Hi, our trailer dealers keep asking for a two-speed hand winch with wire rope, for pulling boats onto trailers, and now and then a car or a caravan. One person works it alone on a slipway. We expect to sell 50,000 a year. It only pulls and never lifts. With most of the rope out it has to pull 1,500 kg with no more than 250 N on the crank. With a light load nobody should need more than 40 crank turns to bring in a metre. We need 8 m of reach, and you should be able to draw the rope out by hand. If the user lets go while hauling, the load may settle back 5 mm at most. The hook has to go onto a bow eye of 14 mm bar and stay there when the rope goes slack.

It bolts to the usual winch post: a flat plate 100 mm wide and 200 mm long, with M10 bolts. One bolt is on the centreline, 25 mm from the edge nearest the boat. The other two are 144 mm behind it and 64 mm apart, and that 144 varies by 5 mm either way between trailer makers. Leaving the crank aside, stay within 210 mm high and 180 mm wide. Nothing on the crank may sweep further than 280 mm from its shaft, or it hits the jockey wheel. Aim for 5.5 kg complete with rope. It lives outdoors in rain, road salt and spray.

We're an ordinary metal goods firm with machining, presses, welding and assembly. Around us we have suppliers for castings, forgings, powder metal, plastics, springs, heat treatment and plating, and the usual catalogues.

## Design

**Why one ratio won't do**

The pull is 14.7 kN. On a 32 mm core, 7 mm rope runs at a radius of 19.5 mm, so the drum needs 14.7 × 19.5 = 287 N m. At 4:1 the crank needs 72 N m. Even with the grip 266 mm out, at the limit of the sweep, that is 270 N before friction, which is too much. At 8:1 with a 232 mm crank it is 36 / 0.232 = 155 N, or about 195 N if a fifth is lost. But 8:1 brings in only 15 mm a turn, or 65 turns a metre. At 4:1 it is 31 mm, or 33 turns. So I need both ratios.

A 60 mm core would be kinder to the rope, but raises the torque to 492 N m. At 8:1 and 266 mm that is 231 N before friction and about 290 N after.

**Eight to one under 210 mm**

A single pair at 8:1 with 12 and 96 teeth is 288 mm across at module 3. At module 2 it only just fits, at about 208 mm over the mounting bolts, with smaller teeth and higher root stress. Two stages stay lower: 12 to 24 teeth, then 12 to 48, all module 3. The teeth are shifted outward by half a module, so that 12 teeth aren't undercut.

The last mesh carries 287 / 0.072 = 4.0 kN. On 9 mm of face, the pinion's roots see 4,000 / (9 × 3 × 0.31), about 480 MPa. I build the 9 mm from three 3 mm plates, each thinner than a tooth is wide, so they can be blanked. Six rivets take 780 N each into the drum.

The fast shaft, of 42CrMo4, sees about 88 N m of bending and 72 N m of torque. On the 14 mm round inside its flats that is about 400 MPa.

**Changing speed without letting go**

A sliding gear passes through neutral and needs more width between the walls. Instead, both shafts end in the same M12 stub with two flats, and the crank moves from one to the other. The gears never leave mesh, so the ratchet holds throughout. The arm is offset by 26 mm, so it passes the idle stub with over 3 mm to spare. The price is a spanner for each change.

**Nine metres on a narrow drum**

In one layer, 9 m of rope needs 73 turns and a drum 510 mm wide. I wind it in layers on a core 50 mm long. Loosely wound, the rope reaches a radius of 70.5 mm, 8.5 mm below the rims. Rope of 6 mm breaks at 28 kN, 1.9 times the pull, and on this small core that margin falls to an estimated 1.5. The 7 mm rope breaks at 28 × 49 / 36 = 38 kN, 2.6 times the pull. Rope of 8 mm would add half a kilogram and fill the drum to its rims.

Five turns stay on the drum. At a friction of 0.12 they cut the tail's pull to about 0.34 kN, which a clamp outside the gear flange holds. That flange's rim is set back 3 mm, because the pinion's end would otherwise overlap it.

The drum turns on a hardened sleeve clamped between the walls by an M12 bolt. With the rope beside the gear flange, sleeve and bolt share about 250 N m. That gives about 450 MPa in the sleeve, too much for mild steel.

**Holding the load at one pinion**

A pawl on the drum's 48 teeth would let a full drum settle 9 mm. On the slow pinion there are 96 steps to a drum turn: 1.3 mm on the first layer and 4.4 mm on the outermost. The pawl also sees only 36 N m there, about 2.1 kN along a line 17 mm from the shaft.

The pawl has two tips, like an anchor. One holds for winding in, the other for paying out, and midway both are clear. A lever outside the far wall has three notches, 38 degrees apart. One extension spring makes the pawl follow the lever and draws the notches onto a fixed pin.

**The post and the frame**

The rope leaves 124 mm above the plate, so the pull tries to lift the rear: 14.7 × 124 / 158 = 11.5 kN, or 5.8 kN on each rear bolt. Those two sit in slots close to the walls, which take up the trailer makers' 5 mm.

The frame is one U of 3.5 mm S355. Separate welded plates would need jigging to bring the shaft holes into line. Here the bush seats and axle holes are reamed in line after bending. Raised collars give the bushes 9 mm of length in a 3.5 mm wall.

**The hook**

The hook is forged from 42CrMo4 and hardened. At its 20 by 12.4 mm back the pull acts 19.5 mm off centre, which gives about 660 MPa before the extra from the curve, still to be worked out. The eye's 8 mm bar is worse: as a plain ring it sees 0.318 × 14,700 × 12.5 / 50.3, about 1,160 MPa, so it has to be thicker unless a closer sum clears it. A sprung latch closes the throat.

**Making 50,000 a year**

- Frame, crank arm, crank seat, selector, lever, keeper, latch and warning plate: progressive dies. They need one thickness each and holes clear of bends.
- Ring gear, transfer gear and pawl: blanked from C45 plate and hardened. The two gears fit either way up.
- Flanges: blanked, pressed, then pierced. They are welded to a core turned from thick tube.
- Pinions and bushes: pressed powder, with straight outlines and no undercuts.
- Shafts and detent pin: turned. The shafts also have milled flats.
- Axle bolt, grip spindle and gear rivets: cold headed.
- Grip and pawl bush: moulded, with draft.
- Sleeve, spacers and stay tube: sawn from tube.
- Springs: coiled.

Rope, ferrule, nuts, washers, clips, latch rivet, stay bolt and keeper screw are bought.

**Order of assembly**

1. Weld the drum, plate it, rivet on the ring gear and fit the keeper loosely.
2. Rivet the detent pin into the frame and press in the bushes.
3. Hold washers and gears between the walls, slide the shafts through and clip them.
4. Lower the drum into mesh with its sleeve and spacer, then fit the axle bolt, with the warning plate under its nut, and the stay.
5. Fit lever, pawl bush, pawl, pawl shaft and selector, then the spring.
6. Fit the crank, clamp the rope's tail and wind the rope on.
7. Rivet latch and spring to the hook, thread the rope through its eye and swage the ferrule.

**Check against the brief**

- **1,500 kg pull:** sized for it on the first layer only, apart from the hook's eye, and to be tested there. With five turns kept, that layer hauls in less than 0.3 m. On the second layer the same crank force gives 287 / 0.0265 = 11 kN, so with most of the rope out the target is partly missed. A full pull there needs 14.7 × 26.5 = 390 N m, so gears and shafts for about 36% more torque, and a longer crank to stay within 250 N. Their sizes are still to be worked out. Will 1,500 kg on the first layer do for you? Tooth flanks see an estimated 1,700 MPa, which rules out frequent full pulls. Whether the sintered pinions stand even a few has to be worked out before release; if not, they must be cut from case-hardened steel. The rope's room below the rims and its margin on the core are still to be tested.
- **250 N:** on the first layer, 155 N without friction and about 195 N with it; to be tested.
- **40 turns a metre:** met, 33 at worst in fast speed.
- **8 m reach:** met. Of the 9 m, the five turns and the tail take 0.7 m and leave 8.3 m.
- **5 mm settling:** to be tested. On the outermost layer the rope lies at 67 mm, where a step is 4.4 mm. Play at the pawl adds an estimated 0.3 mm, which makes the whole 4.7 mm.
- **Rope drawn by hand:** not shown yet. With the crank off only the drag of drum, gears and bushes is left, which has to be measured. On the slow shaft the crank's weight makes about 0.54 N m, so lifting it over the top takes 0.54 × 8 / 0.067 = 64 N on a full drum and about 220 N near the core. To avoid that the crank has to come off, or the drum needs a clutch, which the model lacks.
- **14 mm bow eye:** met. The throat opens 19 mm and the bowl takes 16 mm. The latch opens only inward and stops against the hook's tip, so a slack eye can't push it out.
- **Size:** met, 184 mm high of 210 and 154 mm wide of 180. The crank sweeps 246 mm of 280.
- **Post:** met; the floor is 100 by 191 mm on a plate of 100 by 200. The rear slots lie 144 mm behind the front hole and 64 mm apart, and give 5.5 mm either way for the 5 mm asked. The rear bolts sit under the drum with only 22 mm of height, so they go in from below and their nuts need a flat spanner.
- **5.5 kg:** missed by a kilogram. It comes to about 6.5: rope 1.7, frame 1.4, drum with ring gear 1.5, shafts and gears 0.8, the rest over 1.1. The third ring layer and the heavy rope, core and shafts are what I chose to keep. The 9 m of 7 mm rope weighs 0.3 kg more than 10 m of 6 mm would. Will you take about 6.5 kg, or more with gears for the second layer?
- **Weather:** to be tested. The pinions and bushes are bare sintered steel, only oiled and greased; against road salt they need a coating, still to be chosen.
- **50,000 a year:** the processes are meant for it, but cycle times, above all for welding the drum, are still to be worked out.

Two more weak spots. With a full drum the same crank force pulls only 287 / 0.067 = 4.3 kN. And there is no brake, so a load let back down must be held on the crank. Winches that only pull are sold that way, but the user has to be told. A stainless plate on the lever's wall, clamped under the axle nut, has the warning stamped into it: let down in slow speed only, and keep hold of the crank until the lever is back at winding in. The model shows the plate still blank. Will you take the winch without a brake, or should I design one for the slow shaft?

**What holds up release**

The model below doesn't have the gears, shafts and crank for a full pull on the second layer. Your answers on the pull and the brake hold up its release, and so do the hook's eye and the strength of the pinions.

design.py (build123d, millimetres) builds the pieces and their assembly, and ends with product, the parts list, where each made piece names the folder of its shop programs. Its other words: bodies: what moves as one, the first standing still; joins: how the copies of a body hold; joints: a tree, each at 0 in the pose drawn; stops: copies that meet at the end of a range; couples: gears, screws, belts and cables; followers: pushed along until they touch; springs: their two ends; cables: drawn only; order: each copy with the way it comes from, and how far; show: about six seconds of the product at work; stands: false if it is held, hung or bolted down; mounted: what a wall, door or bench holds; slack: loose by nature, but captive; in_place: wound, tied or threaded where it sits; yearly: how many are made in a year; spec: the ratings, loads, sizes and flows of such a product. Part 1 of 2:

FILE: design.py
"""Two-speed hand winch, 4:1 and 8:1, with 9 m of wire rope and a latched hook."""
from math import acos, cos, degrees, pi, radians, tan

from build123d import *


def polar(r, angle):
    return Vector(r, 0).rotate(Axis.Z, angle)


PULL = 14700  # newtons, on the first layer of rope, with five turns left on the drum

# Frame; places on its walls are (x, height)
LENGTH, WIDTH, WALL, BEND_R = 173, 100, 3.5, 3.5
OUTER, INNER = WIDTH / 2, WIDTH / 2 - WALL
WALL_OUTLINE = [(0, 0, 0), (LENGTH, 0, 0), (LENGTH, 118, 10), (0, 82, 10)]  # corners and their radii
LIP_W, LIP_H, LIP_OUT, LIP_R = 2 * (INNER - BEND_R), 11, 9, 3  # bent between the walls' radii
COLLAR_D, COLLAR_H, SEAT_D = 24, 3, 20
BOLT_HOLE = 11  # for M10 mounting bolts, ISO 273 medium
FLOOR_HOLES = [(12, -16.5), (12, 0), (12, 16.5), (60, 0)]  # a socket clears the shafts and gears
FLOOR_SLOTS, FLOOR_SLOT_L = [(105, 0), (156, -32), (156, 32)], 22  # the rear pair holds the pull, close to the walls

# Gears: 20 degree involute teeth, shifted outward
MODULE, PRESSURE, SHIFT, ADDENDUM, BACKLASH = 3, 20, 0.5, 0.9, 0.3
RING_Z, RING_BORE, RING_T, RING_LAYERS = 48, 99, 3, 3
PINION_Z, PINION_W, TRANSFER_Z, TRANSFER_T, TRANSFER_LAYERS = 12, 16, 24, 3.5, 2
WINDOWS, WINDOW_R, WINDOW_D = 6, 21, 14  # lighten the transfer gear
FAST_DIR, SLOW_DIR, PAWL_DIR = 216.5, 197.5, 124
AXLE = Vector(161, 105)
FAST = AXLE + polar(92.7, FAST_DIR)
SLOW = FAST + polar(56.6, SLOW_DIR)
PIVOT = SLOW + polar(37.5, PAWL_DIR)
STAY = Vector(41.5, 76)

# Shafts and bushes
PLAY, END_PLAY, GROOVE_PLAY, SHAFT_CHAMFER, PAWL_CHAMFER = 0.1, 0.2, 0.05, 1.2, 0.8
SHAFT_D, JOURNAL_D, GEAR_AF = 17, 14, 14  # two flats drive the gears
STUB_D, STUB_AF, STUB_L, STUB_Y = 12, 9, 22, -62  # M12 with two flats
CRANK_HOLE = (STUB_D + 2 * PLAY, STUB_AF + PLAY)
BUSH_D, BUSH_FLANGE_D, BUSH_FLANGE_T = SEAT_D + 0.06, 23.5, 5.5
BUSH_CLOSURE = 0.08  # the bores close by this much as the bushes are pressed in
NEAR_BORE, FAR_BORE = JOURNAL_D + BUSH_CLOSURE, SHAFT_D + BUSH_CLOSURE
BUSH_Y = INNER + COLLAR_H - BUSH_FLANGE_T
SHAFT_END = OUTER + COLLAR_H
GEAR_Y = -BUSH_Y + END_PLAY
SLOW_SEAT, FAST_SEAT = PINION_W, PINION_W + TRANSFER_LAYERS * TRANSFER_T
WASHER, AXLE_WASHER = (24, 17, 1.2), (24, 13, 2.5)  # DIN 988 and ISO 7089: outside, bore, thickness
SHAFT_CLIP, PAWL_CLIP = (12, 23, 1.3), (7, 14, 0.9)  # DIN 6799: groove, outside, thickness
SHAFT_FLOAT = 0.5  # between clip and washer, so that stay and axle can't clamp the gears between the walls
SHAFT_CLIP_Y = BUSH_Y - WASHER[2] - SHAFT_FLOAT

# Drum
FLANGE_D, FLANGE_T, GEAR_FLANGE_Y = 158, 2, -19.5
BOSS_R, BOSS_H, RIM_R, RIM_BACK, STEP_SLOPE, STEP_R = 43.8, 3.5, 66.8, 3, 40, 3  # the gear flange's boss centres the ring; its rim clears the pinion
DISH_Y, DISH_FLAT_R, DISH_RISE, DISH_BLEND = 27, 42, 9, 40  # the plain flange
RING_Y = GEAR_FLANGE_Y - FLANGE_T
BOSS_Y = RING_Y - BOSS_H
CORE_D, CORE_BORE, SPIGOT_D, CORE_CHAMFER = 32, 18.25, 22, 0.3  # a spigot and a shoulder for each flange
CORE_L, HUB_L = INNER - 2 * END_PLAY - BOSS_Y, INNER - 2 * END_PLAY - DISH_Y
FLANGE_HOLE = SPIGOT_D + PLAY
AXLE_D, AXLE_L, AXLE_HOLE, STAY_HOLE = 12, 120, 12.2, 6.6
PLATE_T, PLATE_OUTLINE = 1, [(9, -11, 8), (9, 50, 3), (-53, 50, 3), (-53, 2, 3)]  # the warning plate, about the axle; y runs down
SLEEVE = (18, 12.4, 2 * INNER)  # outside, bore, length
SPACER = (20, 18.4, INNER + BOSS_Y - END_PLAY)  # the smallest tube that passes over the sleeve
STAY_TUBE = (8.5, 6.5, 2 * INNER)
RIVETS, RIVET_R, RIVET_D, RIVET_HOLE, RIVET_HEAD_D, RIVET_HEAD_H, RIVET_HEAD_R = 6, 61.5, 5, 5.2, 7.5, 1.5, 0.8
RIVET_GRIP = FLANGE_T + RING_LAYERS * RING_T
ROPE_D, PACK_R, PACK_TURNS, PACK_PITCH = 7, 67, 6, 7.3
STRANDS, STRAND_D, STRAND_R, LAY = 6, 2.33, 2.33, 44
TAIL_R, TAIL_L, TAIL_SLOT, TAIL_SLOPE, TAIL_BEND_R = 27, 35, (22, 8.5), 42, 15  # the tail slants out through a slot
KEEPER_T, KEEPER_L, KEEPER_REACH, KEEPER_HOLE, KEEPER_SQUARE = 2.5, 20, 8, 6.6, 6.7
KEEPER_BEND, KEEPER_R, KEEPER_GAP = 60, 4, 1.5
KEEPER, KEEPER_KNEE = Vector(-22, KEEPER_REACH - TAIL_R), KEEPER_REACH + KEEPER_R * tan(radians(KEEPER_BEND / 2))

# Ratchet
PAWL_T, PAWL_Y, PAWL_SWING = 5, -34, 21.4
PAWL_TAB = [(-23, -6, 20), (-38, -7, 3.4), (-38.5, 0.5, 3.4), (-24, 3, 20)]  # for the thumb
PAWL_TIP = [(9.8, 17.8, 4), (16.3, 13.2, 1)]  # its face takes the flank of a tooth, and the load draws it 3 degrees further in
PAWL_OUTLINE = [*PAWL_TAB, *PAWL_TIP, (12.2, 0, 6), *[(x, -y, r) for x, y, r in PAWL_TIP[::-1]]]
PAWL_SHAFT_D, PAWL_AF, PAWL_SHAFT_Y, PAWL_HOLE = 10, 8, -54, 10.2
PAWL_SPACER = (14, 10.4, INNER + PAWL_Y - PAWL_T - 2 * END_PLAY)
PAWL_SEAT_D, PAWL_SEAT_AF, PAWL_BUSH_FLANGE_D, PAWL_BUSH_FLANGE_T = 14, 12.4, 15.5, 2
PAWL_CLIP_Y = INNER - PAWL_BUSH_FLANGE_T - 2 * END_PLAY
SELECTOR_T, SELECTOR_Y = 2, OUTER + 7
PAWL_BUSH_L = SELECTOR_Y - END_PLAY - INNER
SELECTOR_D, SELECTOR_AF, SELECTOR_STUB = 8, 6, 13  # M8 with two flats
SELECTOR_EYE, SELECTOR_ARM, SELECTOR_NECK = 18, 10, 12
SELECTOR_OUTLINE = [(9, 13, 4), (-8, 20, 3), (-17, -2, 3), (-1, -11, 6)]
LEVER_T, LEVER_Y, LEVER_SWING, LEVER_LIFT = 2, OUTER + 4.6, 38, 4.5  # pay out, free, wind in
LEVER_EYE, LEVER_ARM, PADDLE_L = 60, (4, 14), 20  # the thumb's paddle carries the spring
LEVER_SIDE = [(32, 26.5, 8), (11, 26.5, 6), (-15.5, 9.5, 8)]
LEVER_RIM, EAR_R, EAR_CORNER, EAR_HOLE, EAR_EDGE = 41, 2, 3, 2.5, 4
GATE_R, GATE_FROM, GATE_DEPTH, GATE_SLOPE, GATE_CORNER = 30, 14, 3.5, 35, 1
DETENT, DETENT_D, DETENT_NECK, DETENT_HEAD = PIVOT + (GATE_R, 0), 9, 5, 1.4
DETENT_TAIL, DETENT_HOLE, DETENT_SET = 5, 5.1, (7, 1)  # its riveted end: across, high
SPRING_D, SPRING_WIRE, SPRING_Y = 8, 1, OUTER + 16
NEAR_HOLES = [(AXLE, AXLE_HOLE), (STAY, STAY_HOLE), (PIVOT, PAWL_HOLE)]
FAR_HOLES = [(AXLE, AXLE_HOLE), (STAY, STAY_HOLE), (PIVOT, PAWL_SEAT_D), (DETENT, DETENT_HOLE)]

# Crank
CRANK_R, ARM_W, ARM_T, ARM_END, ARM_BEND_R, ARM_HEEL_R, ARM_TIP_R = 232, 24, 5, 14, 7.5, 3, 11
ARM_KNEE, ARM_SLOPE, ARM_OFFSET = 20, 42, 26
CHANNEL_L, CHANNEL_W, CHANNEL_H, CHANNEL_T, CHANNEL_R, CHANNEL_CORNER = 31, 32, 12, 2.5, 1.5, 2
GRIP_L, GRIP_BORE, GRIP_RECESS, GRIP_FOOT, GRIP_RIBS, GRIP_RIB_T, DRAFT = 110, 20.5, 10, 4, 6, 1.4, 0.55
GRIP_PROFILE = [(11.5, 0.15, 1), (11.5, 6, 1), (13.5, 8, 1), (13.5, 15, 2), (12, 18, 3), (14.4, 52, 40),
                (12.2, 90, 12), (14, 96, 3), (14, GRIP_L, 2)]
SPINDLE_D, SPINDLE_NECK_D, SPINDLE_NECK_L, SPINDLE_THREAD, SPINDLE_STUB = 10, 11.4, 10, 8, 17
SPINDLE_HEAD_D, SPINDLE_HEAD_H, SPINDLE_HEAD_R, SPINDLE_SLOT, SPINDLE_CONE, SPINDLE_HOLE = 15, 4.5, 1.5, 1.6, 2, 8.2
SPINDLE_L = GRIP_L - GRIP_RECESS + 0.6

# Hook, about the middle of its eye
EYE_R, EYE_BAR = 12.5, 8  # its bowl takes a 16 mm shackle behind the latch
HOOK_ROWS = [(12.5, 0, 3.5, 3), (20, -1.5, 6.5, 4.4), (31, -7.5, 9, 5.2), (45, -16, 10, 5.8), (61, -19.5, 10, 6.2), (75, -13, 9.2, 6.4),
             (80, 0, 9, 6.5), (75, 11.5, 7.8, 6.1), (65, 17.5, 5.8, 5.2), (56, 20.5, 3.8, 3.7), (50.5, 22, 2, 2)]  # x, y, half width, half thickness
LATCH_PIVOT, LATCH_RIVET, LATCH_HOLE = Vector(23, 10.5), 4, 4.2
LUG_ROOT, LUG_R, LUG_WEB, LUG_UP, LUG_DOWN, FORGE_DRAFT = (21, -1), 4.5, 2.8, 5.2, 0.4, 7
LATCH_T, LATCH_W, LATCH_L, LATCH_BACK, LATCH_SHUT, LATCH_OPEN = 1, 13, 31.5, 6.5, 0.2, 43.5
LATCH_R, LATCH_ROOT = 0.5, 7
LATCH_CHEEK = [(LATCH_ROOT, LATCH_BACK, 0), (LATCH_ROOT, 4, 0.5), (-5, 4, 3.9), (-5, -4.5, 4), (2, -4.5, 4), (LATCH_L, 3.5, 1), (LATCH_L, LATCH_BACK, 0)]
COIL_WIRE, COIL_R, COIL_PITCH, COIL_LEG, COIL_FROM, COIL_ANGLE = 1.1, 4.4, 1.13, 12, 248.5, 1235
LOOP_R, LOOP_L, FERRULE = 7.7, 30, (17, 14, 35)

MOUNT_Z, CRANK_A = 18, 189
HOOK_AT, HOOK_TURN = (-152, 48, 37.5), (9, -21, 187)
ROPE_YAW, ROPE_RISE, ROPE_BOW, ROPE_Y = 177, 20, (30, 36, 150), 20


def mate(angle, teeth, toward, other):
    """The angle at which a gear of other teeth meshes with one that stands at angle."""
    return toward + 180 + (180 + (toward - angle) * teeth) / other


PINION_PHASE, RING_PHASE = PAWL_DIR - CRANK_A, 180 / RING_Z  # the plates of both big gears fit either way up
FAST_A = mate(CRANK_A + PINION_PHASE, PINION_Z, SLOW_DIR - 180, TRANSFER_Z) % 15 + 45
DRUM_A = (mate(FAST_A + PINION_PHASE, PINION_Z, FAST_DIR - 180, RING_Z) - RING_PHASE) % 7.5
PAWL_A = PAWL_DIR - 180 - PAWL_SWING
SHAFT_A = PAWL_A + 90  # the pawl's load falls on the round of its shaft, between the flats
SELECTOR_PHASE = -PAWL_SWING - SHAFT_A
UP = (Align.CENTER, Align.CENTER, Align.MIN)
DOWN = (Align.CENTER, Align.CENTER, Align.MAX)


def rounded(corners):
    """A face through (x, y, corner radius)."""
    with BuildSketch() as face:
        Polygon(*[c[:2] for c in corners], align=None)
        for x, y, r in corners:
            if r:
                fillet(face.vertices().sort_by_distance((x, y, 0))[0], r)
    return face.sketch


def double_d(d, af):
    return Circle(d / 2, mode=Mode.PRIVATE) & Rectangle(d, af, mode=Mode.PRIVATE)


def tooth_points(teeth, phase=0):
    """For each tooth, its two flanks from root to tip and back."""
    pitch = MODULE * teeth / 2
    base = pitch * polar(1, PRESSURE).X
    root, tip = pitch + MODULE * (SHIFT - 1.25), pitch + MODULE * (SHIFT + ADDENDUM)
    involute = lambda r: tan(acos(base / r)) - acos(base / r)
    half = (MODULE * (pi / 2 + 2 * SHIFT * tan(radians(PRESSURE))) - BACKLASH) / (2 * pitch) + involute(pitch)
    low = max(base, root + 0.3 * MODULE)
    flank = [(r, degrees(half - involute(r))) for r in (low + (tip - low) * (i / 4) ** 1.5 for i in range(5))]
    turns = [phase + 360 * k / teeth for k in range(teeth)]
    return [([polar(r, a - w) for r, w in flank], [polar(r, a + w) for r, w in flank[::-1]], polar(root, a + 180 / teeth)) for a in turns]


def gear(teeth, phase=0):
    points = tooth_points(teeth, phase)
    with BuildSketch() as face:
        with BuildLine():
            for (rise, fall, root), (after, _, _) in zip(points, points[1:] + points[:1]):
                Spline(rise)
                Line(rise[-1], fall[0])
                Spline(fall)
                ThreePointArc(fall[-1], root, after[0])
        make_face()
    return face.sketch


def channel(width, height, t, r):
    """The section of a U, standing on the origin."""
    with BuildSketch() as face:
        add(rounded([(-width / 2, height, 0), (-width / 2, 0, r + t), (width / 2, 0, r + t), (width / 2, height, 0)]))
        add(rounded([(t - width / 2, height, 0), (t - width / 2, t, r), (width / 2 - t, t, r), (width / 2 - t, height, 0)]), mode=Mode.SUBTRACT)
    return face.sketch


def make_frame():
    flat = INNER - BEND_R
    with BuildPart() as frame:
        # a turned-up lip at each end stiffens the floor
        with BuildSketch(Plane.XZ), Locations((LENGTH / 2, 0)):
            add(channel(LENGTH + 2 * LIP_OUT, LIP_H, WALL, BEND_R))
        extrude(amount=LIP_W / 2, both=True)
        fillet(frame.edges().filter_by(Axis.X).group_by(Axis.Z)[-1], LIP_R)
        with BuildPart():
            with BuildSketch(Plane.YZ):
                add(channel(WIDTH, WALL_OUTLINE[2][1], WALL, BEND_R))
            extrude(amount=LENGTH)
            with BuildSketch(Plane.XZ):
                add(rounded(WALL_OUTLINE))
            extrude(amount=WIDTH, both=True, mode=Mode.INTERSECT)
        for side in (Plane.XZ, Plane(origin=(0, 0, 0), x_dir=(1, 0, 0), z_dir=(0, 1, 0))):
            for shaft in (FAST, SLOW):
                for y, mode in ((OUTER, Mode.ADD), (INNER, Mode.SUBTRACT)):
                    with Locations(side.offset(y).location * Pos(shaft.X, shaft.Y * side.y_dir.Z)):
                        Cone(COLLAR_D / 2 + COLLAR_H, COLLAR_D / 2, COLLAR_H, align=UP, mode=mode)
        for way, holes in ((1, NEAR_HOLES), (-1, FAR_HOLES)):
            with BuildSketch(Plane.XZ.offset(way * flat)):
                for place, d in [*holes, (FAST, SEAT_D), (SLOW, SEAT_D)]:
                    with Locations(place):
                        Circle(d / 2)
            extrude(amount=way * OUTER, mode=Mode.SUBTRACT)
        with BuildSketch():
            with Locations(FLOOR_HOLES):
                Circle(BOLT_HOLE / 2)
            with Locations(FLOOR_SLOTS):
                SlotOverall(FLOOR_SLOT_L, BOLT_HOLE)
        extrude(amount=WALL, mode=Mode.SUBTRACT)
    return frame.part


def make_tube(d, bore, length):
    with BuildPart() as tube:
        Cylinder(d / 2, length, align=UP)
        Hole(bore / 2)
    return tube.part


def make_warning_plate():
    """It lies on the far wall, beside the lever; the warning to be stamped into it isn't modelled."""
    with BuildPart() as plate:
        with BuildSketch():
            add(rounded(PLATE_OUTLINE))
            Circle(AXLE_HOLE / 2, mode=Mode.SUBTRACT)
        extrude(amount=PLATE_T)
    return plate.part


def make_bush(bore, seat=BUSH_D):
    with BuildPart() as bush:
        Cylinder(BUSH_FLANGE_D / 2, BUSH_FLANGE_T, align=UP)
        Cylinder(seat / 2, BUSH_FLANGE_T + WALL, align=UP)
        Hole(bore / 2)
        chamfer(bush.edges().group_by(Axis.Z)[-1], 0.5)
    return bush.part


def make_shaft(seat):
    """Along z, from the middle of the frame toward the crank; the gears sit on flats of length seat."""
    tip, lead = STUB_L - STUB_Y, (SHAFT_D - JOURNAL_D) / 2
    with BuildPart() as shaft:
        for d, end in ((SHAFT_D, -GEAR_Y - lead), (JOURNAL_D, -STUB_Y), (STUB_D + PLAY, tip)):
            with Locations((0, 0, -SHAFT_END)):
                Cylinder((d - PLAY) / 2, SHAFT_END + end, align=UP)
        ends = shaft.edges().filter_by(GeomType.CIRCLE).sort_by(Axis.Z)
        chamfer([ends[0], ends[-1]], SHAFT_CHAMFER)
        with Locations((0, 0, -GEAR_Y)):  # a cone leads the shaft into its gears
            Cone((SHAFT_D - PLAY) / 2, (JOURNAL_D - PLAY) / 2, lead, align=DOWN)
        with Locations((0, 0, -SHAFT_CLIP_Y)):
            add(make_tube(SHAFT_D, SHAFT_CLIP[0], SHAFT_CLIP[2] + GROOVE_PLAY), mode=Mode.SUBTRACT)
        for af, start, end in ((GEAR_AF, -GEAR_Y - seat, -GEAR_Y), (STUB_AF, -STUB_Y, tip)):
            with Locations((0, 0, start)), GridLocations(0, af - PLAY + SHAFT_D, 1, 2):
                Box(SHAFT_D, SHAFT_D, end - start, align=UP, mode=Mode.SUBTRACT)
    return shaft.part


def make_gear(teeth, width, phase, play=0):
    with BuildPart() as wheel:
        with BuildSketch():
            add(gear(teeth, phase))
            add(double_d(SHAFT_D + play, GEAR_AF + play), mode=Mode.SUBTRACT)
        extrude(amount=width)
    return wheel.part


def make_pinion():
    return make_gear(PINION_Z, PINION_W, PINION_PHASE)


def make_transfer_gear():
    with BuildPart() as wheel:
        add(make_gear(TRANSFER_Z, TRANSFER_T, 0, PLAY))
        with PolarLocations(WINDOW_R, WINDOWS):
            Hole(WINDOW_D / 2)
    return wheel.part


def make_ring_gear():
    with BuildPart() as ring:
        with BuildSketch():
            add(gear(RING_Z, RING_PHASE))
            Circle(RING_BORE / 2, mode=Mode.SUBTRACT)
            with PolarLocations(RIVET_R, RIVETS):
                Circle(RIVET_HOLE / 2, mode=Mode.SUBTRACT)
        extrude(amount=RING_T)
    return ring.part


def steps(t, rim=FLANGE_D / 2, top=30):
    """All that lies above the gear flange's stepped face, t out from its inside."""
    shift, corners, z = t * tan(radians(STEP_SLOPE / 2)), [], BOSS_H + t
    for r, drop in ((BOSS_R, BOSS_H), (RIM_R, RIM_BACK)):
        corners += [(r + shift, z, STEP_R + t), (r + shift + drop / tan(radians(STEP_SLOPE)), z - drop, STEP_R + FLANGE_T - t)]
        z -= drop
    with BuildPart() as body:
        with BuildSketch(Plane.XZ):
            add(rounded([(0, BOSS_H + t, 0), *corners, (rim, z, 0), (rim, top, 0), (0, top, 0)]))
        revolve(axis=Axis.Z)
    return body.part


def gear_flange_holes():
    with BuildSketch() as holes:
        Circle(FLANGE_HOLE / 2)
        with PolarLocations(RIVET_R, RIVETS):
            Circle(RIVET_HOLE / 2)
        with Locations((0, -TAIL_R)):
            SlotOverall(*TAIL_SLOT)
        with Locations(KEEPER):
            RectangleRounded(KEEPER_SQUARE, KEEPER_SQUARE, 0.5)
    return holes.sketch


def make_gear_flange():
    with BuildPart() as flange:
        add(steps(0))
        add(steps(FLANGE_T), mode=Mode.SUBTRACT)
        extrude(gear_flange_holes(), amount=BOSS_H + FLANGE_T, both=True, mode=Mode.SUBTRACT)
    return flange.part


def dish(z, rim=FLANGE_D / 2, top=30):
    """All that lies above the dished face at height z."""
    rise = DISH_RISE * (rim - DISH_FLAT_R) / (FLANGE_D / 2 - DISH_FLAT_R)
    with BuildPart() as body:
        with BuildSketch(Plane.XZ):
            add(rounded([(0, z, 0), (DISH_FLAT_R, z, DISH_BLEND), (rim, z + rise, 0), (rim, top, 0), (0, top, 0)]))
        revolve(axis=Axis.Z)
    return body.part


def make_plain_flange():
    with BuildPart() as flange:
        add(dish(0))
        add(dish(FLANGE_T), mode=Mode.SUBTRACT)
        Hole(FLANGE_HOLE / 2)
    return flange.part


def make_core():
    """Along z from the gear flange's end; the long spigot runs against the far wall."""
    with BuildPart() as core:
        Cylinder(SPIGOT_D / 2, CORE_L, align=UP)
        chamfer(core.edges().filter_by(GeomType.CIRCLE), CORE_CHAMFER)
        with Locations((0, 0, FLANGE_T)):
            Cylinder(CORE_D / 2, CORE_L - HUB_L - FLANGE_T, align=UP)
        Hole(CORE_BORE / 2)
    return core.part


def make_rivet():
    with BuildPart() as rivet:
        Cylinder(RIVET_D / 2, RIVET_GRIP, align=UP)
        with Locations((0, 0, -RIVET_HEAD_H), (0, 0, RIVET_GRIP)):
            Cylinder(RIVET_HEAD_D / 2, RIVET_HEAD_H, align=UP)
        rims = rivet.edges().filter_by(GeomType.CIRCLE).sort_by(Axis.Z)
        fillet([rims[0], rims[-1]], RIVET_HEAD_R)
    return rivet.part

def make_keeper():
    """Its heel stands on the flange; the bend of its toe cradles the rope's tail and squeezes it."""
    def side(way, gap):
        foot = Vector(KEEPER_KNEE + (ROPE_D - gap) / tan(radians(KEEPER_BEND)), gap)
        back, knee = foot + polar(KEEPER_T, 90 - KEEPER_BEND), KEEPER_KNEE + KEEPER_T * tan(radians(KEEPER_BEND / 2))
        return [(way * KEEPER_KNEE, ROPE_D, KEEPER_R), (way * foot.X, gap, 0), (way * back.X, back.Y, 0), (way * knee, ROPE_D + KEEPER_T, KEEPER_R + KEEPER_T)]

    with BuildPart() as keeper:
        with BuildSketch(Plane.YZ):
            add(rounded(side(1, 0) + side(-1, KEEPER_GAP)[::-1]))
        extrude(amount=KEEPER_L / 2, both=True)
        Hole(KEEPER_HOLE / 2)
    return keeper.part


def make_pawl():
    """An anchor over the slow pinion: either tip holds it one way, and halfway between both are clear."""
    with BuildPart() as pawl:
        with BuildSketch():
            add(rounded(PAWL_OUTLINE))
            add(double_d(PAWL_SHAFT_D, PAWL_AF), rotation=SHAFT_A - PAWL_A, mode=Mode.SUBTRACT)
        extrude(amount=PAWL_T)
    return pawl.part

def make_pawl_shaft():
    tail, tip = -SELECTOR_Y - SELECTOR_STUB, -PAWL_SHAFT_Y
    with BuildPart() as shaft:
        with Locations((0, 0, tip)):
            Cylinder((PAWL_SHAFT_D - PLAY) / 2, tip + SELECTOR_Y, align=DOWN)
            Cylinder(SELECTOR_D / 2, tip - tail, align=DOWN)
        ends = shaft.edges().filter_by(GeomType.CIRCLE).sort_by(Axis.Z)
        chamfer([ends[0], ends[-1]], PAWL_CHAMFER)
        with Locations((0, 0, -PAWL_CLIP_Y)):
            add(make_tube(PAWL_SHAFT_D, PAWL_CLIP[0], PAWL_CLIP[2] + GROOVE_PLAY), mode=Mode.SUBTRACT)
        for af, start, end in ((PAWL_AF, -PAWL_Y, tip), (SELECTOR_AF, tail, -SELECTOR_Y)):
            with Locations((0, 0, start)), GridLocations(0, af - PLAY + PAWL_SHAFT_D, 1, 2):
                Box(PAWL_SHAFT_D, PAWL_SHAFT_D, end - start, align=UP, mode=Mode.SUBTRACT)
    return shaft.part


def pawl_bush_bore():
    with BuildPart() as bore:
        with BuildSketch(Plane.XY.offset(PAWL_BUSH_L)):
            Circle((PAWL_SHAFT_D + PLAY) / 2)
        extrude(amount=-PAWL_BUSH_L - PAWL_BUSH_FLANGE_T, taper=-DRAFT)
    return bore.part


def make_pawl_bush():
    """It turns in the far wall and carries the lever, which slides on its flats."""
    d, shoulder = PAWL_SEAT_D - PLAY, LEVER_Y - END_PLAY - INNER
    with BuildPart() as bush:
        Cylinder(PAWL_BUSH_FLANGE_D / 2, PAWL_BUSH_FLANGE_T, align=DOWN)
        with BuildSketch():
            Circle(d / 2)
        extrude(amount=shoulder, taper=DRAFT)
        with BuildSketch(Plane.XY.offset(shoulder)):
            add(double_d(d - 2 * PLAY, PAWL_SEAT_AF - 2 * PLAY))
        extrude(amount=PAWL_BUSH_L - shoulder)
        add(pawl_bush_bore(), mode=Mode.SUBTRACT)
    return bush.part


def angle(length, height, t):
    """The section of an L whose upright is centred on the origin."""
    return rounded([(length, 0, 0), (length, t, 0), (t / 2, t, EAR_R), (t / 2, height, 0), (-t / 2, height, 0), (-t / 2, 0, EAR_R + t)])


def selector_outline(end, corner=0):
    w = SELECTOR_ARM / 2
    return rounded([(end, -w, corner), (end, w, corner), (SELECTOR_NECK, w, 2), *SELECTOR_OUTLINE, (SELECTOR_NECK, -w, 2)])


def make_selector():
    """Keyed to the pawl's shaft; the spring turns its ear toward the lever."""
    eye = SPRING_Y - SELECTOR_Y
    with BuildPart() as selector:
        with BuildSketch(Plane((SELECTOR_EYE, 0, 0), x_dir=(-1, 0, 0), z_dir=(0, 1, 0))):
            add(angle(SELECTOR_EYE - SELECTOR_NECK, eye + EAR_EDGE, SELECTOR_T))
        extrude(amount=SELECTOR_ARM / 2, both=True)
        fillet(selector.edges().filter_by(Axis.X).group_by(Axis.Z)[-1], EAR_CORNER)
        with Locations(Plane.YZ.offset(SELECTOR_EYE)), Locations((0, eye)):
            Hole(EAR_HOLE / 2)
        with BuildSketch():
            add(selector_outline(SELECTOR_EYE - SELECTOR_T / 2 - EAR_R))
            add(double_d(SELECTOR_D + PLAY, SELECTOR_AF), rotation=SELECTOR_PHASE, mode=Mode.SUBTRACT)
        extrude(amount=SELECTOR_T)
    return selector.part


def lever_outline():
    start, (low, high) = LEVER_EYE - EAR_EDGE, LEVER_ARM
    return [(start, high, 0), (LEVER_RIM - 2, high, 6), *LEVER_SIDE, *[(x, -y, r) for x, y, r in LEVER_SIDE[::-1]],
            (LEVER_RIM, -low, 8), (LEVER_RIM + 1, low, 3), (start, low, 0)]


def lever_holes():
    """A slot for the bush, and a gate with a V notch for each setting."""
    apex, reach = DETENT_NECK / 2 / cos(radians(GATE_SLOPE)), polar(GATE_R, LEVER_SWING).Y + DETENT_NECK / 2
    flank, seat = polar(GATE_R / 2, 90 + GATE_SLOPE), double_d(PAWL_SEAT_D, PAWL_SEAT_AF)
    with BuildSketch() as holes:
        Circle(GATE_R + DETENT_NECK / 2 - GATE_DEPTH)
        with Locations([polar(GATE_R, k * LEVER_SWING) + (apex, 0) for k in (-1, 0, 1)]):
            Polygon((0, 0), (flank.X, flank.Y), (flank.X, -flank.Y), align=None)
        with Locations((GATE_FROM, 0)):
            Rectangle(GATE_R, 2 * reach + PLAY, align=(Align.MIN, Align.CENTER), mode=Mode.INTERSECT)
        fillet(holes.vertices(), GATE_CORNER)
        with Locations((2 * END_PLAY, 0), (END_PLAY - LEVER_LIFT, 0)):
            add(seat)
    return holes.sketch


def make_lever():
    """The pawl's spring draws it along its slot until a notch sits on the detent pin."""
    eye = SPRING_Y - LEVER_Y
    with BuildPart() as lever:
        with BuildSketch(Plane.YZ.offset(LEVER_EYE - EAR_EDGE)):
            add(angle(LEVER_ARM[1], eye + EAR_EDGE, LEVER_T))
        extrude(amount=PADDLE_L)
        fillet(lever.edges().filter_by(Axis.Y).group_by(Axis.Z)[-1], EAR_CORNER)
        fillet(lever.edges().filter_by(Axis.Z).group_by(Axis.Y)[-1].sort_by(Axis.X)[-1], EAR_CORNER)
        with Locations(Plane.XZ), Locations((LEVER_EYE, eye)):
            Hole(EAR_HOLE / 2)
        with BuildSketch():
            add(rounded(lever_outline()))
            add(lever_holes(), mode=Mode.SUBTRACT)
        extrude(amount=LEVER_T)
    return lever.part


def make_detent_pin(tail=DETENT_SET):
    """Along z from the far wall's outside: a collar, the neck that guides the lever, a head; its tail is riveted over inside."""
    neck, gap = LEVER_Y - END_PLAY - OUTER, LEVER_T + 2 * END_PLAY
    with BuildPart() as pin:
        Cylinder(DETENT_D / 2, neck + gap + DETENT_HEAD, align=UP)
        with Locations((0, 0, neck)):
            add(make_tube(DETENT_D, DETENT_NECK, gap), mode=Mode.SUBTRACT)
        Cylinder(DETENT_TAIL / 2, WALL, align=DOWN)
        with Locations((0, 0, -WALL)):
            Cylinder(tail[0] / 2, tail[1], align=DOWN)
    return pin.part


def make_crank_arm():
    rise, inset = ARM_OFFSET / tan(radians(ARM_SLOPE)), ARM_T * tan(radians(ARM_SLOPE / 2))
    small, large, end = ARM_BEND_R, ARM_BEND_R + ARM_T, CRANK_R + ARM_W / 2
    with BuildPart() as arm:
        with BuildSketch(Plane.XZ):
            add(rounded([(-ARM_END, 0, 0), (ARM_KNEE + inset, 0, large), (ARM_KNEE + inset + rise, ARM_OFFSET, small), (end, ARM_OFFSET, 0),
                         (end, ARM_OFFSET + ARM_T, 0), (ARM_KNEE + rise, ARM_OFFSET + ARM_T, large), (ARM_KNEE, ARM_T, small), (-ARM_END, ARM_T, 0)]))
        extrude(amount=ARM_W / 2, both=True)
        ends = arm.edges().filter_by(Axis.Z).group_by(Axis.X)
        fillet(ends[-1], ARM_TIP_R)
        fillet(arm.edges().filter_by(Axis.Z).group_by(Axis.X)[0], ARM_HEEL_R)
        with BuildSketch():
            add(double_d(*CRANK_HOLE))
            with Locations((CRANK_R, 0)):
                Circle(SPINDLE_HOLE / 2)
        extrude(amount=ARM_OFFSET + ARM_T, mode=Mode.SUBTRACT)
    return arm.part


def make_crank_seat():
    with BuildPart() as seat:
        with BuildSketch(Plane.YZ):
            add(channel(CHANNEL_W, CHANNEL_H, CHANNEL_T, CHANNEL_R))
        extrude(amount=CHANNEL_L / 2, both=True)
        fillet(seat.edges().filter_by(Axis.Y).group_by(Axis.Z)[-1], CHANNEL_CORNER)
        with BuildSketch():
            add(double_d(*CRANK_HOLE))
        extrude(amount=CHANNEL_T, mode=Mode.SUBTRACT)
    return seat.part


def make_grip():
    """Cored from its outer end; it runs on its foot and on the ends of its ribs."""
    slope, bearing, ribs_end = tan(radians(DRAFT)), SPINDLE_D / 2 + 0.15, GRIP_L - GRIP_RECESS
    bore = lambda z: GRIP_BORE / 2 - (GRIP_L - z) * slope
    with BuildPart() as grip:
        with BuildSketch(Plane.XZ):
            add(rounded([(bearing - 0.05, 0, 0), *GRIP_PROFILE, (bore(GRIP_L), GRIP_L, 0.5),
                         (bore(ribs_end) + 0.1, ribs_end, 0), (bearing - 0.05, ribs_end, 0)]))
        revolve(axis=Axis.Z)
        for z in (GRIP_FOOT, ribs_end):  # ribs
            with BuildSketch(Plane.XY.offset(z)):
                Circle(bore(z))
                with PolarLocations(bearing + (z - GRIP_FOOT) * slope, GRIP_RIBS):
                    Rectangle(GRIP_BORE, GRIP_RIB_T + 2 * (ribs_end - z) * slope, align=(Align.MIN, Align.CENTER), mode=Mode.SUBTRACT)
        loft(ruled=True, mode=Mode.SUBTRACT)
    return grip.part


def make_spindle():
    with BuildPart() as spindle:
        r, neck, top = SPINDLE_D / 2, SPINDLE_L - SPINDLE_NECK_L, SPINDLE_L + SPINDLE_HEAD_H
        with BuildSketch(Plane.XZ):
            add(rounded([(0, -SPINDLE_STUB, 0), (SPINDLE_THREAD / 2, -SPINDLE_STUB, 0.6), (SPINDLE_THREAD / 2, 0, 0), (r, 0, 0),
                         (r, neck - SPINDLE_CONE, 0), (SPINDLE_NECK_D / 2, neck, 0), (SPINDLE_NECK_D / 2, SPINDLE_L, 0),
                         (SPINDLE_HEAD_D / 2, SPINDLE_L, 0), (SPINDLE_HEAD_D / 2, top, SPINDLE_HEAD_R), (0, top, 0)]))
        revolve(axis=Axis.Z)
        with Locations((0, 0, top)):
            Box(SPINDLE_HEAD_D, SPINDLE_SLOT, SPINDLE_HEAD_H / 2, align=DOWN, mode=Mode.SUBTRACT)
    return spindle.part


def hook_forging():
    with BuildPart() as hook:
        path = Edge.make_spline([Vector(row[:2]) for row in HOOK_ROWS])
        for x, y, wide, thick in HOOK_ROWS:
            with BuildSketch(Plane((x, y, 0), x_dir=(0, 0, 1), z_dir=path.tangent_at(Vector(x, y)))):
                Ellipse(thick, wide)
        loft()
        Torus(EYE_R, EYE_BAR / 2)
        with BuildSketch() as lug:
            SlotCenterPoint((LATCH_PIVOT + LUG_ROOT) / 2, LATCH_PIVOT, 2 * LUG_R)
        for height in (LUG_WEB, -LUG_DOWN):
            extrude(lug.sketch, amount=height, taper=FORGE_DRAFT)
        with BuildSketch(), Locations(LATCH_PIVOT):
            Circle(LUG_R - 0.1)
        extrude(amount=LUG_UP, taper=FORGE_DRAFT)
    return hook.part


def make_hook():
    with BuildPart() as hook:
        add(hook_forging())
        with Locations(LATCH_PIVOT):
            Hole(LATCH_HOLE / 2)
    return hook.part


def make_latch():
    """A channel about its rivet hole, with the web on its +y side."""
    with BuildPart() as latch:
        with BuildSketch(Plane((-LATCH_L, LATCH_BACK, 0), x_dir=(0, 0, -1), z_dir=(-1, 0, 0))):
            add(channel(LATCH_W, LATCH_W, LATCH_T, LATCH_R))
        extrude(amount=-2 * LATCH_L)
        with BuildSketch():
            add(rounded(LATCH_CHEEK))
        extrude(amount=LATCH_W, both=True, mode=Mode.INTERSECT)
        Hole(LATCH_HOLE / 2)
    return latch.part


def coil_points():
    """The torsion spring's centre line: a leg on the hook's neck, the coil, a leg in the latch."""
    coil = [polar(COIL_R, a) + (0, 0, COIL_PITCH * a / 360) for a in (COIL_ANGLE * k / 40 for k in range(41))]
    leg = [COIL_LEG * k / 6 for k in range(1, 7)]
    return [*(coil[0] - polar(s, 90) for s in leg[::-1]), *coil, *(coil[-1] + polar(s, COIL_ANGLE + 90) for s in leg)]


def make_latch_spring():
    with BuildPart() as spring:
        with BuildLine() as wire:
            Spline(coil_points())
        with BuildSketch(Plane(wire.line @ 0, z_dir=wire.line % 0)):
            Circle(COIL_WIRE / 2)
        sweep(path=wire.line)
    return spring.part


def make_rope():
    first, inside, outside = -RIVET_HEAD_H - PLAY - ROPE_D / 2, BOSS_H - ROPE_D / 2, BOSS_H + FLANGE_T + ROPE_D / 2
    slant = (outside - inside) / 2 / tan(radians(TAIL_SLOPE))
    with BuildPart() as rope:
        with BuildSketch(Plane.XZ):
            with Locations((CORE_D / 2, first + ROPE_D / 2 - PLAY)):
                Rectangle(PACK_R - CORE_D / 2, PACK_TURNS * PACK_PITCH, align=(Align.MIN, Align.MAX))
            with Locations([(PACK_R, first - k * PACK_PITCH) for k in range(PACK_TURNS)]):
                Circle(ROPE_D / 2)
        revolve(axis=Axis.Z)
        with BuildLine() as tail:
            FilletPolyline([(x, -TAIL_R, z) for x, z in ((TAIL_BEND_R, inside), (slant, inside), (-slant, outside), (-TAIL_L, outside))], radius=TAIL_BEND_R)
        with BuildSketch(Plane(tail.line @ 0, z_dir=(-1, 0, 0))):
            Circle(ROPE_D / 2)
        sweep(path=tail.line)
    return rope.part


def make_rope_eye():
    """Six strands laid about the bar of the hook's eye; both legs are swaged smooth in the ferrule."""
    leg, sections = ROPE_D / 2 + 0.05, 40
    with BuildLine() as path:
        for way in (1, -1):
            Spline((LOOP_L + 1, way * leg), (0, way * LOOP_R), tangents=[(-1, 0), (-1, 0)])
        CenterArc((0, 0), LOOP_R, 90, 180)
    with BuildSketch() as strands:
        Circle(ROPE_D / 2 - 0.9)
        with PolarLocations(STRAND_R - 0.05, STRANDS):
            Circle(STRAND_D / 2 - 0.02)
    line = path.wire()
    with BuildPart() as eye:
        for u in (k / sections for k in range(sections + 1)):
            with BuildSketch(Plane(line @ u, x_dir=(0, 0, 1), z_dir=line % u).location * Rot(0, 0, 360 * u * line.length / LAY)):
                add(strands.sketch)
        loft()
        with BuildSketch(Plane.YZ.offset(LOOP_L + 0.5)), GridLocations(2 * leg, 0, 2, 1):
            Circle(ROPE_D / 2)
        extrude(amount=FERRULE[2])
    return eye.part


def make_ferrule():
    wide, thick, length = FERRULE
    with BuildPart() as ferrule:
        with BuildSketch():
            Ellipse(wide / 2, thick / 2)
        extrude(amount=length)
        chamfer(ferrule.edges().filter_by(GeomType.ELLIPSE), 3, 0.8, reference=ferrule.faces().sort_by(SortBy.AREA)[-1])
        with GridLocations(ROPE_D + 0.1, 0, 2, 1):
            Hole(ROPE_D / 2)
    return ferrule.part


# Standard parts
HEX = {6: (10, 4, 5.2, 7), 8: (13, 5.3, 6.8, 9.2), 12: (18, 7.5, 10.8, 14.4)}  # across flats, head, nut, lock nut


def hexagon(af, height):
    with BuildPart() as head:
        Cylinder(af * 0.58, height, align=UP)
        chamfer(head.edges().filter_by(GeomType.CIRCLE), af * 0.075)
        with BuildSketch():
            RegularPolygon(af / 2, 6, major_radius=False)
        extrude(amount=height, mode=Mode.INTERSECT)
    return head.part


def make_bolt(d, length):
    with BuildPart() as bolt:
        add(hexagon(*HEX[d][:2]))
        Cylinder(d / 2, length, align=DOWN)
        chamfer(bolt.edges().sort_by(Axis.Z)[0], 0.6)
    return bolt.part


def make_carriage_bolt(d=6, length=20, head_d=16, head_h=3.5, square=6.4, square_l=4):
    with BuildPart() as bolt:
        with BuildSketch(Plane.XZ):
            with BuildLine():
                Polyline((0, head_h), (0, 0), (head_d / 2, 0), (head_d / 2, 0.5))
                TangentArc((0, head_h), (head_d / 2, 0.5), tangent=(1, 0))
            make_face()
        revolve(axis=Axis.Z)
        Cylinder(d / 2, length, align=DOWN)
        with BuildSketch():
            RectangleRounded(square, square, 0.5)
        extrude(amount=-square_l)
    return bolt.part


def make_lock_nut(d):
    af, _, height, total = HEX[d]
    with BuildPart() as nut:
        add(hexagon(af, height))
        Cylinder(af * 0.47, total, align=UP)
        fillet(nut.edges().sort_by(Axis.Z)[-1], af * 0.08)
        Hole(d / 2)
    return nut.part


def make_clip(groove, outside, t):
    with BuildPart() as clip:
        add(make_tube(outside, groove, t))
        Box(outside, groove * 0.85, t, align=(Align.MIN, Align.CENTER, Align.MIN), mode=Mode.SUBTRACT)
    return clip.part


def make_latch_rivet(head_d=7, head_h=2.4):
    with BuildPart() as rivet:
        Cylinder(LATCH_RIVET / 2, LATCH_W, align=DOWN)
        with Locations((0, 0, 0), (0, 0, -LATCH_W - head_h)):
            Cylinder(head_d / 2, head_h, align=UP)
        rims = rivet.edges().filter_by(GeomType.CIRCLE).sort_by(Axis.Z)
        fillet([rims[0], rims[-1]], head_h - 0.1)
    return rivet.part


def near(place, y, angle=0):
    """On an axis across the frame, with z toward the crank."""
    return Pos(spot(place, y)) * Rot(90, 0, 0) * Rot(0, 0, angle)


def far(place, y, angle=0):
    return near(place, y, angle) * Rot(180, 0, 0)


def spot(place, y):
    return [place.X, y, place.Y + MOUNT_Z]


drum = near(AXLE, GEAR_FLANGE_Y, DRUM_A)
crank = near(SLOW, STUB_Y, CRANK_A)
handle = crank * Pos(CRANK_R, 0, ARM_OFFSET + ARM_T)
hook = Pos(HOOK_AT) * Rot(*HOOK_TURN)
keeper = drum * Pos(KEEPER) * Pos(0, 0, BOSS_H + FLANGE_T)
selector, lever = far(PIVOT, SELECTOR_Y, -PAWL_SWING), far(PIVOT, LEVER_Y, -LEVER_SWING)
latch = hook * Pos(LATCH_PIVOT) * Rot(0, 0, LATCH_SHUT)
coil = hook * Pos(LATCH_PIVOT) * Pos(0, 0, -LUG_DOWN - COIL_WIRE / 2 - PLAY) * Rot(180, 0, -COIL_FROM)
loop = hook * Rot(0, 0, ROPE_YAW) * Pos(EYE_R, 0, 0) * Rot(90, 0, 0) * Rot(0, 0, ROPE_RISE)
spring_from = Vector(spot(PIVOT + polar(SELECTOR_EYE, -PAWL_SWING), SPRING_Y))
spring_to = Vector(spot(PIVOT + polar(LEVER_EYE, -LEVER_SWING), SPRING_Y))
SPRING_L = (spring_to - spring_from).length

if __name__ == "__main__":
    near_bush, far_bush, pinion, transfer, ring = make_bush(NEAR_BORE), make_bush(FAR_BORE), make_pinion(), make_transfer_gear(), make_ring_gear()
    rivet, clip, washer = make_rivet(), make_clip(*SHAFT_CLIP), make_tube(*WASHER)
    assembly = Compound(children=[
        Pos(0, 0, MOUNT_Z) * make_frame(),  # Frame-1
        *[near(s, -BUSH_Y) * near_bush for s in (FAST, SLOW)],  # Near bush
        *[far(s, BUSH_Y) * far_bush for s in (FAST, SLOW)],  # Far bush
        near(STAY, INNER) * make_tube(*STAY_TUBE),  # Stay tube-1
        far(STAY, OUTER) * make_bolt(6, 110),  # Stay bolt-1
        near(STAY, -OUTER) * make_lock_nut(6),  # Nut M6-1
        near(AXLE, INNER) * make_tube(*SLEEVE),  # Axle sleeve-1

        near(AXLE, BOSS_Y) * make_tube(*SPACER),  # Drum spacer-1
        near(AXLE, -OUTER, 25) * make_bolt(AXLE_D, AXLE_L),  # Axle bolt-1
        far(AXLE, OUTER) * make_warning_plate(),  # Warning plate-1
        far(AXLE, OUTER + PLATE_T) * make_tube(*AXLE_WASHER),  # Axle washer-1
        far(AXLE, OUTER + PLATE_T + AXLE_WASHER[2]) * make_lock_nut(12),  # Nut M12-1
        near(FAST, 0, FAST_A) * make_shaft(FAST_SEAT),  # Fast shaft-1
        near(SLOW, 0, CRANK_A) * make_shaft(SLOW_SEAT),  # Slow shaft-1
        near(FAST, GEAR_Y + FAST_SEAT, FAST_A) * pinion,  # Pinion-1
        near(SLOW, GEAR_Y + SLOW_SEAT, CRANK_A) * pinion,  # Pinion-2
        *[near(FAST, GEAR_Y + (k + 1) * TRANSFER_T, FAST_A) * transfer for k in range(TRANSFER_LAYERS)],  # Transfer gear
        *[near(s, BUSH_Y) * washer for s in (FAST, SLOW)],  # Thrust washer

        *[near(s, SHAFT_CLIP_Y, -90) * clip for s in (FAST, SLOW)],  # Shaft clip
        drum * make_gear_flange(),  # Gear flange-1
        far(AXLE, BOSS_Y) * make_core(),  # Drum core-1
        far(AXLE, DISH_Y) * make_plain_flange(),  # Plain flange-1
        *[drum * Pos(0, 0, FLANGE_T + k * RING_T) * ring for k in range(RING_LAYERS)],  # Ring gear
        *[drum * place * rivet for place in PolarLocations(RIVET_R, RIVETS)],  # Gear rivet
        drum * make_rope(),  # Wire rope-1
        keeper * make_keeper(),  # Rope keeper-1
        keeper * Pos(0, 0, -FLANGE_T) * Rot(180, 0, 0) * make_carriage_bolt(),  # Keeper screw-1
        keeper * Pos(0, 0, ROPE_D + KEEPER_T) * make_lock_nut(6),  # Nut M6-2
        near(PIVOT, 0, SHAFT_A) * make_pawl_shaft(),  # Pawl shaft-1
        near(PIVOT, PAWL_Y, PAWL_A) * make_pawl(),  # Pawl-1
        near(PIVOT, PAWL_Y - PAWL_T) * make_tube(*PAWL_SPACER),  # Pawl spacer-1
        far(PIVOT, INNER, -LEVER_SWING) * make_pawl_bush(),  # Pawl bush-1
        near(PIVOT, PAWL_CLIP_Y, -45) * make_clip(*PAWL_CLIP),  # Pawl clip-1
        selector * make_selector(),  # Selector-1
        far(PIVOT, SELECTOR_Y + SELECTOR_T) * make_lock_nut(8),  # Nut M8-1
        far(DETENT, OUTER) * make_detent_pin(),  # Detent pin-1
        lever * make_lever(),  # Ratchet lever-1
        Plane(spring_from, z_dir=spring_to - spring_from).location * make_tube(SPRING_D, SPRING_D - 2 * SPRING_WIRE, SPRING_L),  # Pawl spring-1
        crank * make_crank_arm(),  # Crank arm-1
        crank * Pos(0, 0, ARM_T) * make_crank_seat(),  # Crank seat-1
        crank * Pos(0, 0, ARM_T + CHANNEL_T) * make_lock_nut(12),  # Nut M12-2
        handle * Pos(0, 0, 0.3) * make_grip(),  # Grip-1
        handle * Rot(0, 0, -60) * make_spindle(),  # Grip spindle-1
        handle * Pos(0, 0, -ARM_T) * Rot(180, 0, 0) * make_lock_nut(8),  # Nut M8-2
        hook * make_hook(),  # Hook-1
        latch * make_latch(),  # Latch-1
        latch * Pos(0, 0, LATCH_W / 2) * make_latch_rivet(),  # Latch rivet-1
        coil * make_latch_spring(),  # Latch spring-1
        loop * make_rope_eye(),  # Rope eye-1
        loop * Pos(LOOP_L, 0, 0) * Rot(0, 90, 0) * Rot(0, 0, 90) * make_ferrule(),  # Ferrule-1
    ])

ZINC, YELLOW, BOLT = "zinc steel", "yellow zinc steel", "bolt steel 23MnB4"
MILD, STRONG, SHEET, CARBON, ALLOY = "mild steel S235", "structural steel S355", "steel DC01", "steel C45", "alloy steel 42CrMo4"
MADE = {
    "Frame": (STRONG, ZINC), "Stay tube": (MILD, ZINC), "Near bush": ("sintered steel", "steel"), "Far bush": ("sintered steel", "steel"),
    "Fast shaft": (ALLOY, ZINC), "Slow shaft": (ALLOY, ZINC), "Pinion": ("sintered steel", "steel"), "Transfer gear": (CARBON, ZINC),
    "Gear flange": (STRONG, ZINC), "Plain flange": (STRONG, ZINC), "Drum core": (STRONG, ZINC), "Ring gear": (CARBON, ZINC),
    "Gear rivet": ("cold-heading steel C10C", ZINC), "Axle sleeve": (ALLOY, ZINC), "Drum spacer": (MILD, ZINC), "Rope keeper": (CARBON, ZINC),
    "Pawl": (CARBON, ZINC), "Pawl shaft": (ALLOY, ZINC), "Pawl spacer": (MILD, ZINC), "Pawl bush": ("acetal (POM)", "black plastic"),
    "Selector": (MILD, ZINC), "Ratchet lever": (MILD, ZINC), "Detent pin": (MILD, ZINC), "Pawl spring": ("stainless steel 304", "stainless steel"),
    "Crank arm": (CARBON, ZINC), "Crank seat": (SHEET, ZINC), "Grip": ("PP", "black plastic"), "Grip spindle": (BOLT, ZINC), "Axle bolt": (BOLT, ZINC),
    "Hook": (ALLOY, YELLOW), "Latch": (SHEET, YELLOW), "Latch spring": ("stainless spring steel 301", "stainless steel"),
    "Warning plate": ("stainless steel 304", "stainless steel"),
}
pieces = {name: {"folder": name.lower().replace(" ", "_"), "material": material, "finish": finish} for name, (material, finish) in MADE.items()}
pieces["Gear rivet"]["set"] = pieces["Detent pin"]["set"] = True
pieces["Latch spring"]["flexible"] = True
# the wound rope, the free length and the eye are one rope
ROPE = {"bought": "galvanised wire rope 7 mm 7x19, grade 2160, 9 m, breaking load 38 kN", "finish": "galvanised steel", "material": "steel"}
Y, BACK, ABOVE = [0, 1, 0], [0, -1, 0], [0, 0, 1]
RINGS, TRANSFERS, GEAR_RIVETS = ([f"{name}-{k + 1}" for k in range(count)]
                                 for name, count in (("Ring gear", RING_LAYERS), ("Transfer gear", TRANSFER_LAYERS), ("Gear rivet", RIVETS)))
rope_end = loop * Pos(LOOP_L + FERRULE[2], -ROPE_D / 2, 0)
run = Spline(rope_end.position, ROPE_BOW, Vector(spot(AXLE + (0, PACK_R + 2), ROPE_Y)), tangents=[rope_end.x_axis.direction, (1, 0, 0)]).edge()
legs = [list((coil * Pos(coil_points()[end])).position) for end in (0, -1)]
hook_up, lever_way = list(hook.z_axis.direction), list(lever.x_axis.direction)
CLICK = [(9, 13.5, 0.07), (30, 13.5, 0.16), (30, 0, 0.02)]


def strand(phase):
    """One strand of the free rope, laid round its core from the ferrule to the drum."""
    points = []
    for s in range(0, round(run.length), LAY // 4):
        ahead = run % (s / run.length)
        across = Plane(run @ (s / run.length), x_dir=ahead.cross(Vector(ABOVE)), z_dir=ahead)
        angle = phase + 360 * s / LAY
        way = across.from_local_coords(polar(2 * pi * STRAND_R / LAY, angle + 90) + (0, 0, 1)) - across.origin
        points.append(["hook" if s < run.length - LAY / 2 else "drum", list(across.from_local_coords(polar(STRAND_R, angle))), list(way)])
    return {"d": STRAND_D, "finish": ROPE["finish"], "through": points}


def put(*copies, way, travel):
    return {"put": list(copies), "from": list(way), "travel": travel}


def hinge(name, on, place, **more):
    return {"name": name, "type": "hinge", "on": on, "moves": name, "at": spot(place, 0), "axis": Y, **more}


product = {
    "name": "Two-speed hand winch",
    "yearly": 50000,
    "pieces": {
        **pieces,
        # bolts are of class 8.8
        "Stay bolt": {"bought": "ISO4017 M6x110"},
        "Axle washer": {"bought": "ISO7089 M12"},
        "Keeper screw": {"bought": "carriage bolt DIN 603 M6 x 20", "finish": ZINC, "material": "steel",
                         "threads": [{"male": True, "d": 6, "pitch": 1, "from": [0, 0, -5], "to": [0, 0, -20]}]},
        "Nut M6": {"bought": "ISO7040 M6"},
        "Nut M8": {"bought": "ISO7040 M8"},
        "Nut M12": {"bought": "ISO7040 M12"},
        "Shaft clip": {"bought": "DIN6799 12"},
        "Pawl clip": {"bought": "DIN6799 7"},
        "Latch rivet": {"bought": "RIVET 4x13"},  # named by its grip as set; lug and coil fill the room between the cheeks
        "Thrust washer": {"bought": "shim washer DIN 988 17 x 24 x 1.2", "finish": ZINC, "material": "steel"},
        "Wire rope": {**ROPE, "grams": 1650},
        "Rope eye": {**ROPE, "grams": 30},
        "Ferrule": {"bought": "aluminium ferrule for 7 mm rope, swaged", "finish": "aluminium", "material": "aluminium"},
    },
    "bodies": {
        "frame": ["Frame-1"],
        "crank": ["Slow shaft-1", "Pinion-2", "Shaft clip-2", "Crank arm-1", "Crank seat-1", "Nut M12-2", "Grip spindle-1", "Nut M8-2"],
        "grip": ["Grip-1"],
        "fast": ["Fast shaft-1", "Pinion-1", *TRANSFERS, "Shaft clip-1"],
        "drum": ["Gear flange-1", "Drum core-1", "Plain flange-1", *RINGS, *GEAR_RIVETS, "Wire rope-1", "Rope keeper-1", "Keeper screw-1", "Nut M6-2"],
        "pawl": ["Pawl shaft-1", "Pawl-1", "Pawl clip-1", "Selector-1", "Nut M8-1"],
        "lever": ["Pawl bush-1"],
        "lift": ["Ratchet lever-1"],
        "hook": ["Hook-1", "Rope eye-1", "Ferrule-1"],
        "latch": ["Latch-1", "Latch rivet-1"],
    },
    "joins": [
        *[[f"{side} bush-{k}", "Frame-1", "press"] for side in ("Near", "Far") for k in (1, 2)],
        ["Detent pin-1", "Frame-1", "stake"],
        ["Gear flange-1", "Drum core-1", "weld"],  # MIG fillet welds all round; the drum is then plated as one
        ["Plain flange-1", "Drum core-1", "weld"],
        *[[rivet, "Gear flange-1", "stake"] for rivet in GEAR_RIVETS],
        ["Wire rope-1", "Drum core-1", "linked"],
        ["Rope eye-1", "Hook-1", "linked"],
        ["Ferrule-1", "Rope eye-1", "crimp"],
    ],
    "joints": [
        # for 4:1 the crank is moved to the fast shaft, which has the same end
        hinge("crank", "frame", SLOW, after={"pawl": -PAWL_SWING}),  # it turns both ways with the ratchet free
        hinge("fast", "frame", FAST),
        hinge("drum", "frame", AXLE),
        # the spring makes the pawl follow the lever: wind in at 0, free halfway, pay out at the far end
        hinge("pawl", "frame", PIVOT, range=[-2 * PAWL_SWING, 0]),
        hinge("lever", "frame", PIVOT, range=[-2 * LEVER_SWING, 0], holds_by=["Detent pin-1", "Ratchet lever-1"]),
        # between its notches the lever lifts over the detent pin
        {"name": "lift", "type": "slide", "on": "lever", "moves": "lift", "at": spot(PIVOT, LEVER_Y), "axis": lever_way, "range": [0, LEVER_LIFT]},
        hinge("grip", "crank", SLOW + polar(CRANK_R, CRANK_A)),
        {"name": "hook", "type": "slide", "on": "frame", "moves": "hook", "at": list(HOOK_AT), "axis": [1, 0, 0],
         "range": [-8000, 120], "slack": True},
        {"name": "latch", "type": "hinge", "on": "hook", "moves": "latch", "at": list(latch.position), "axis": hook_up, "range": [-LATCH_OPEN, 0]},
    ],
    "stops": [*[{"joint": "latch", "at": at, "between": ["Latch-1", "Hook-1"]} for at in (-LATCH_OPEN, 0)],
              *[{"joint": "pawl", "at": at, "between": ["Pawl-1", "Pinion-2"]} for at in (-2 * PAWL_SWING, 0)],
              *[{"joint": "lever", "at": at, "between": ["Ratchet lever-1", "Detent pin-1"]} for at in (-2 * LEVER_SWING, 0)]],
    "followers": [{"joint": "lift", "between": ["Ratchet lever-1", "Detent pin-1"], "toward": -1}],
    "couples": [
        {"follows": "fast", "drive": "crank", "ratio": -PINION_Z / TRANSFER_Z, "between": ["Transfer gear-1", "Pinion-2"]},
        {"follows": "drum", "drive": "fast", "ratio": -PINION_Z / RING_Z, "between": ["Ring gear-2", "Pinion-1"]},
        # on the outer layer; on the first layer the rope runs at a radius of 19.5
        {"follows": "hook", "drive": "drum", "ratio": radians(PACK_R), "cable": True, "drum": "Drum core-1"},
    ],
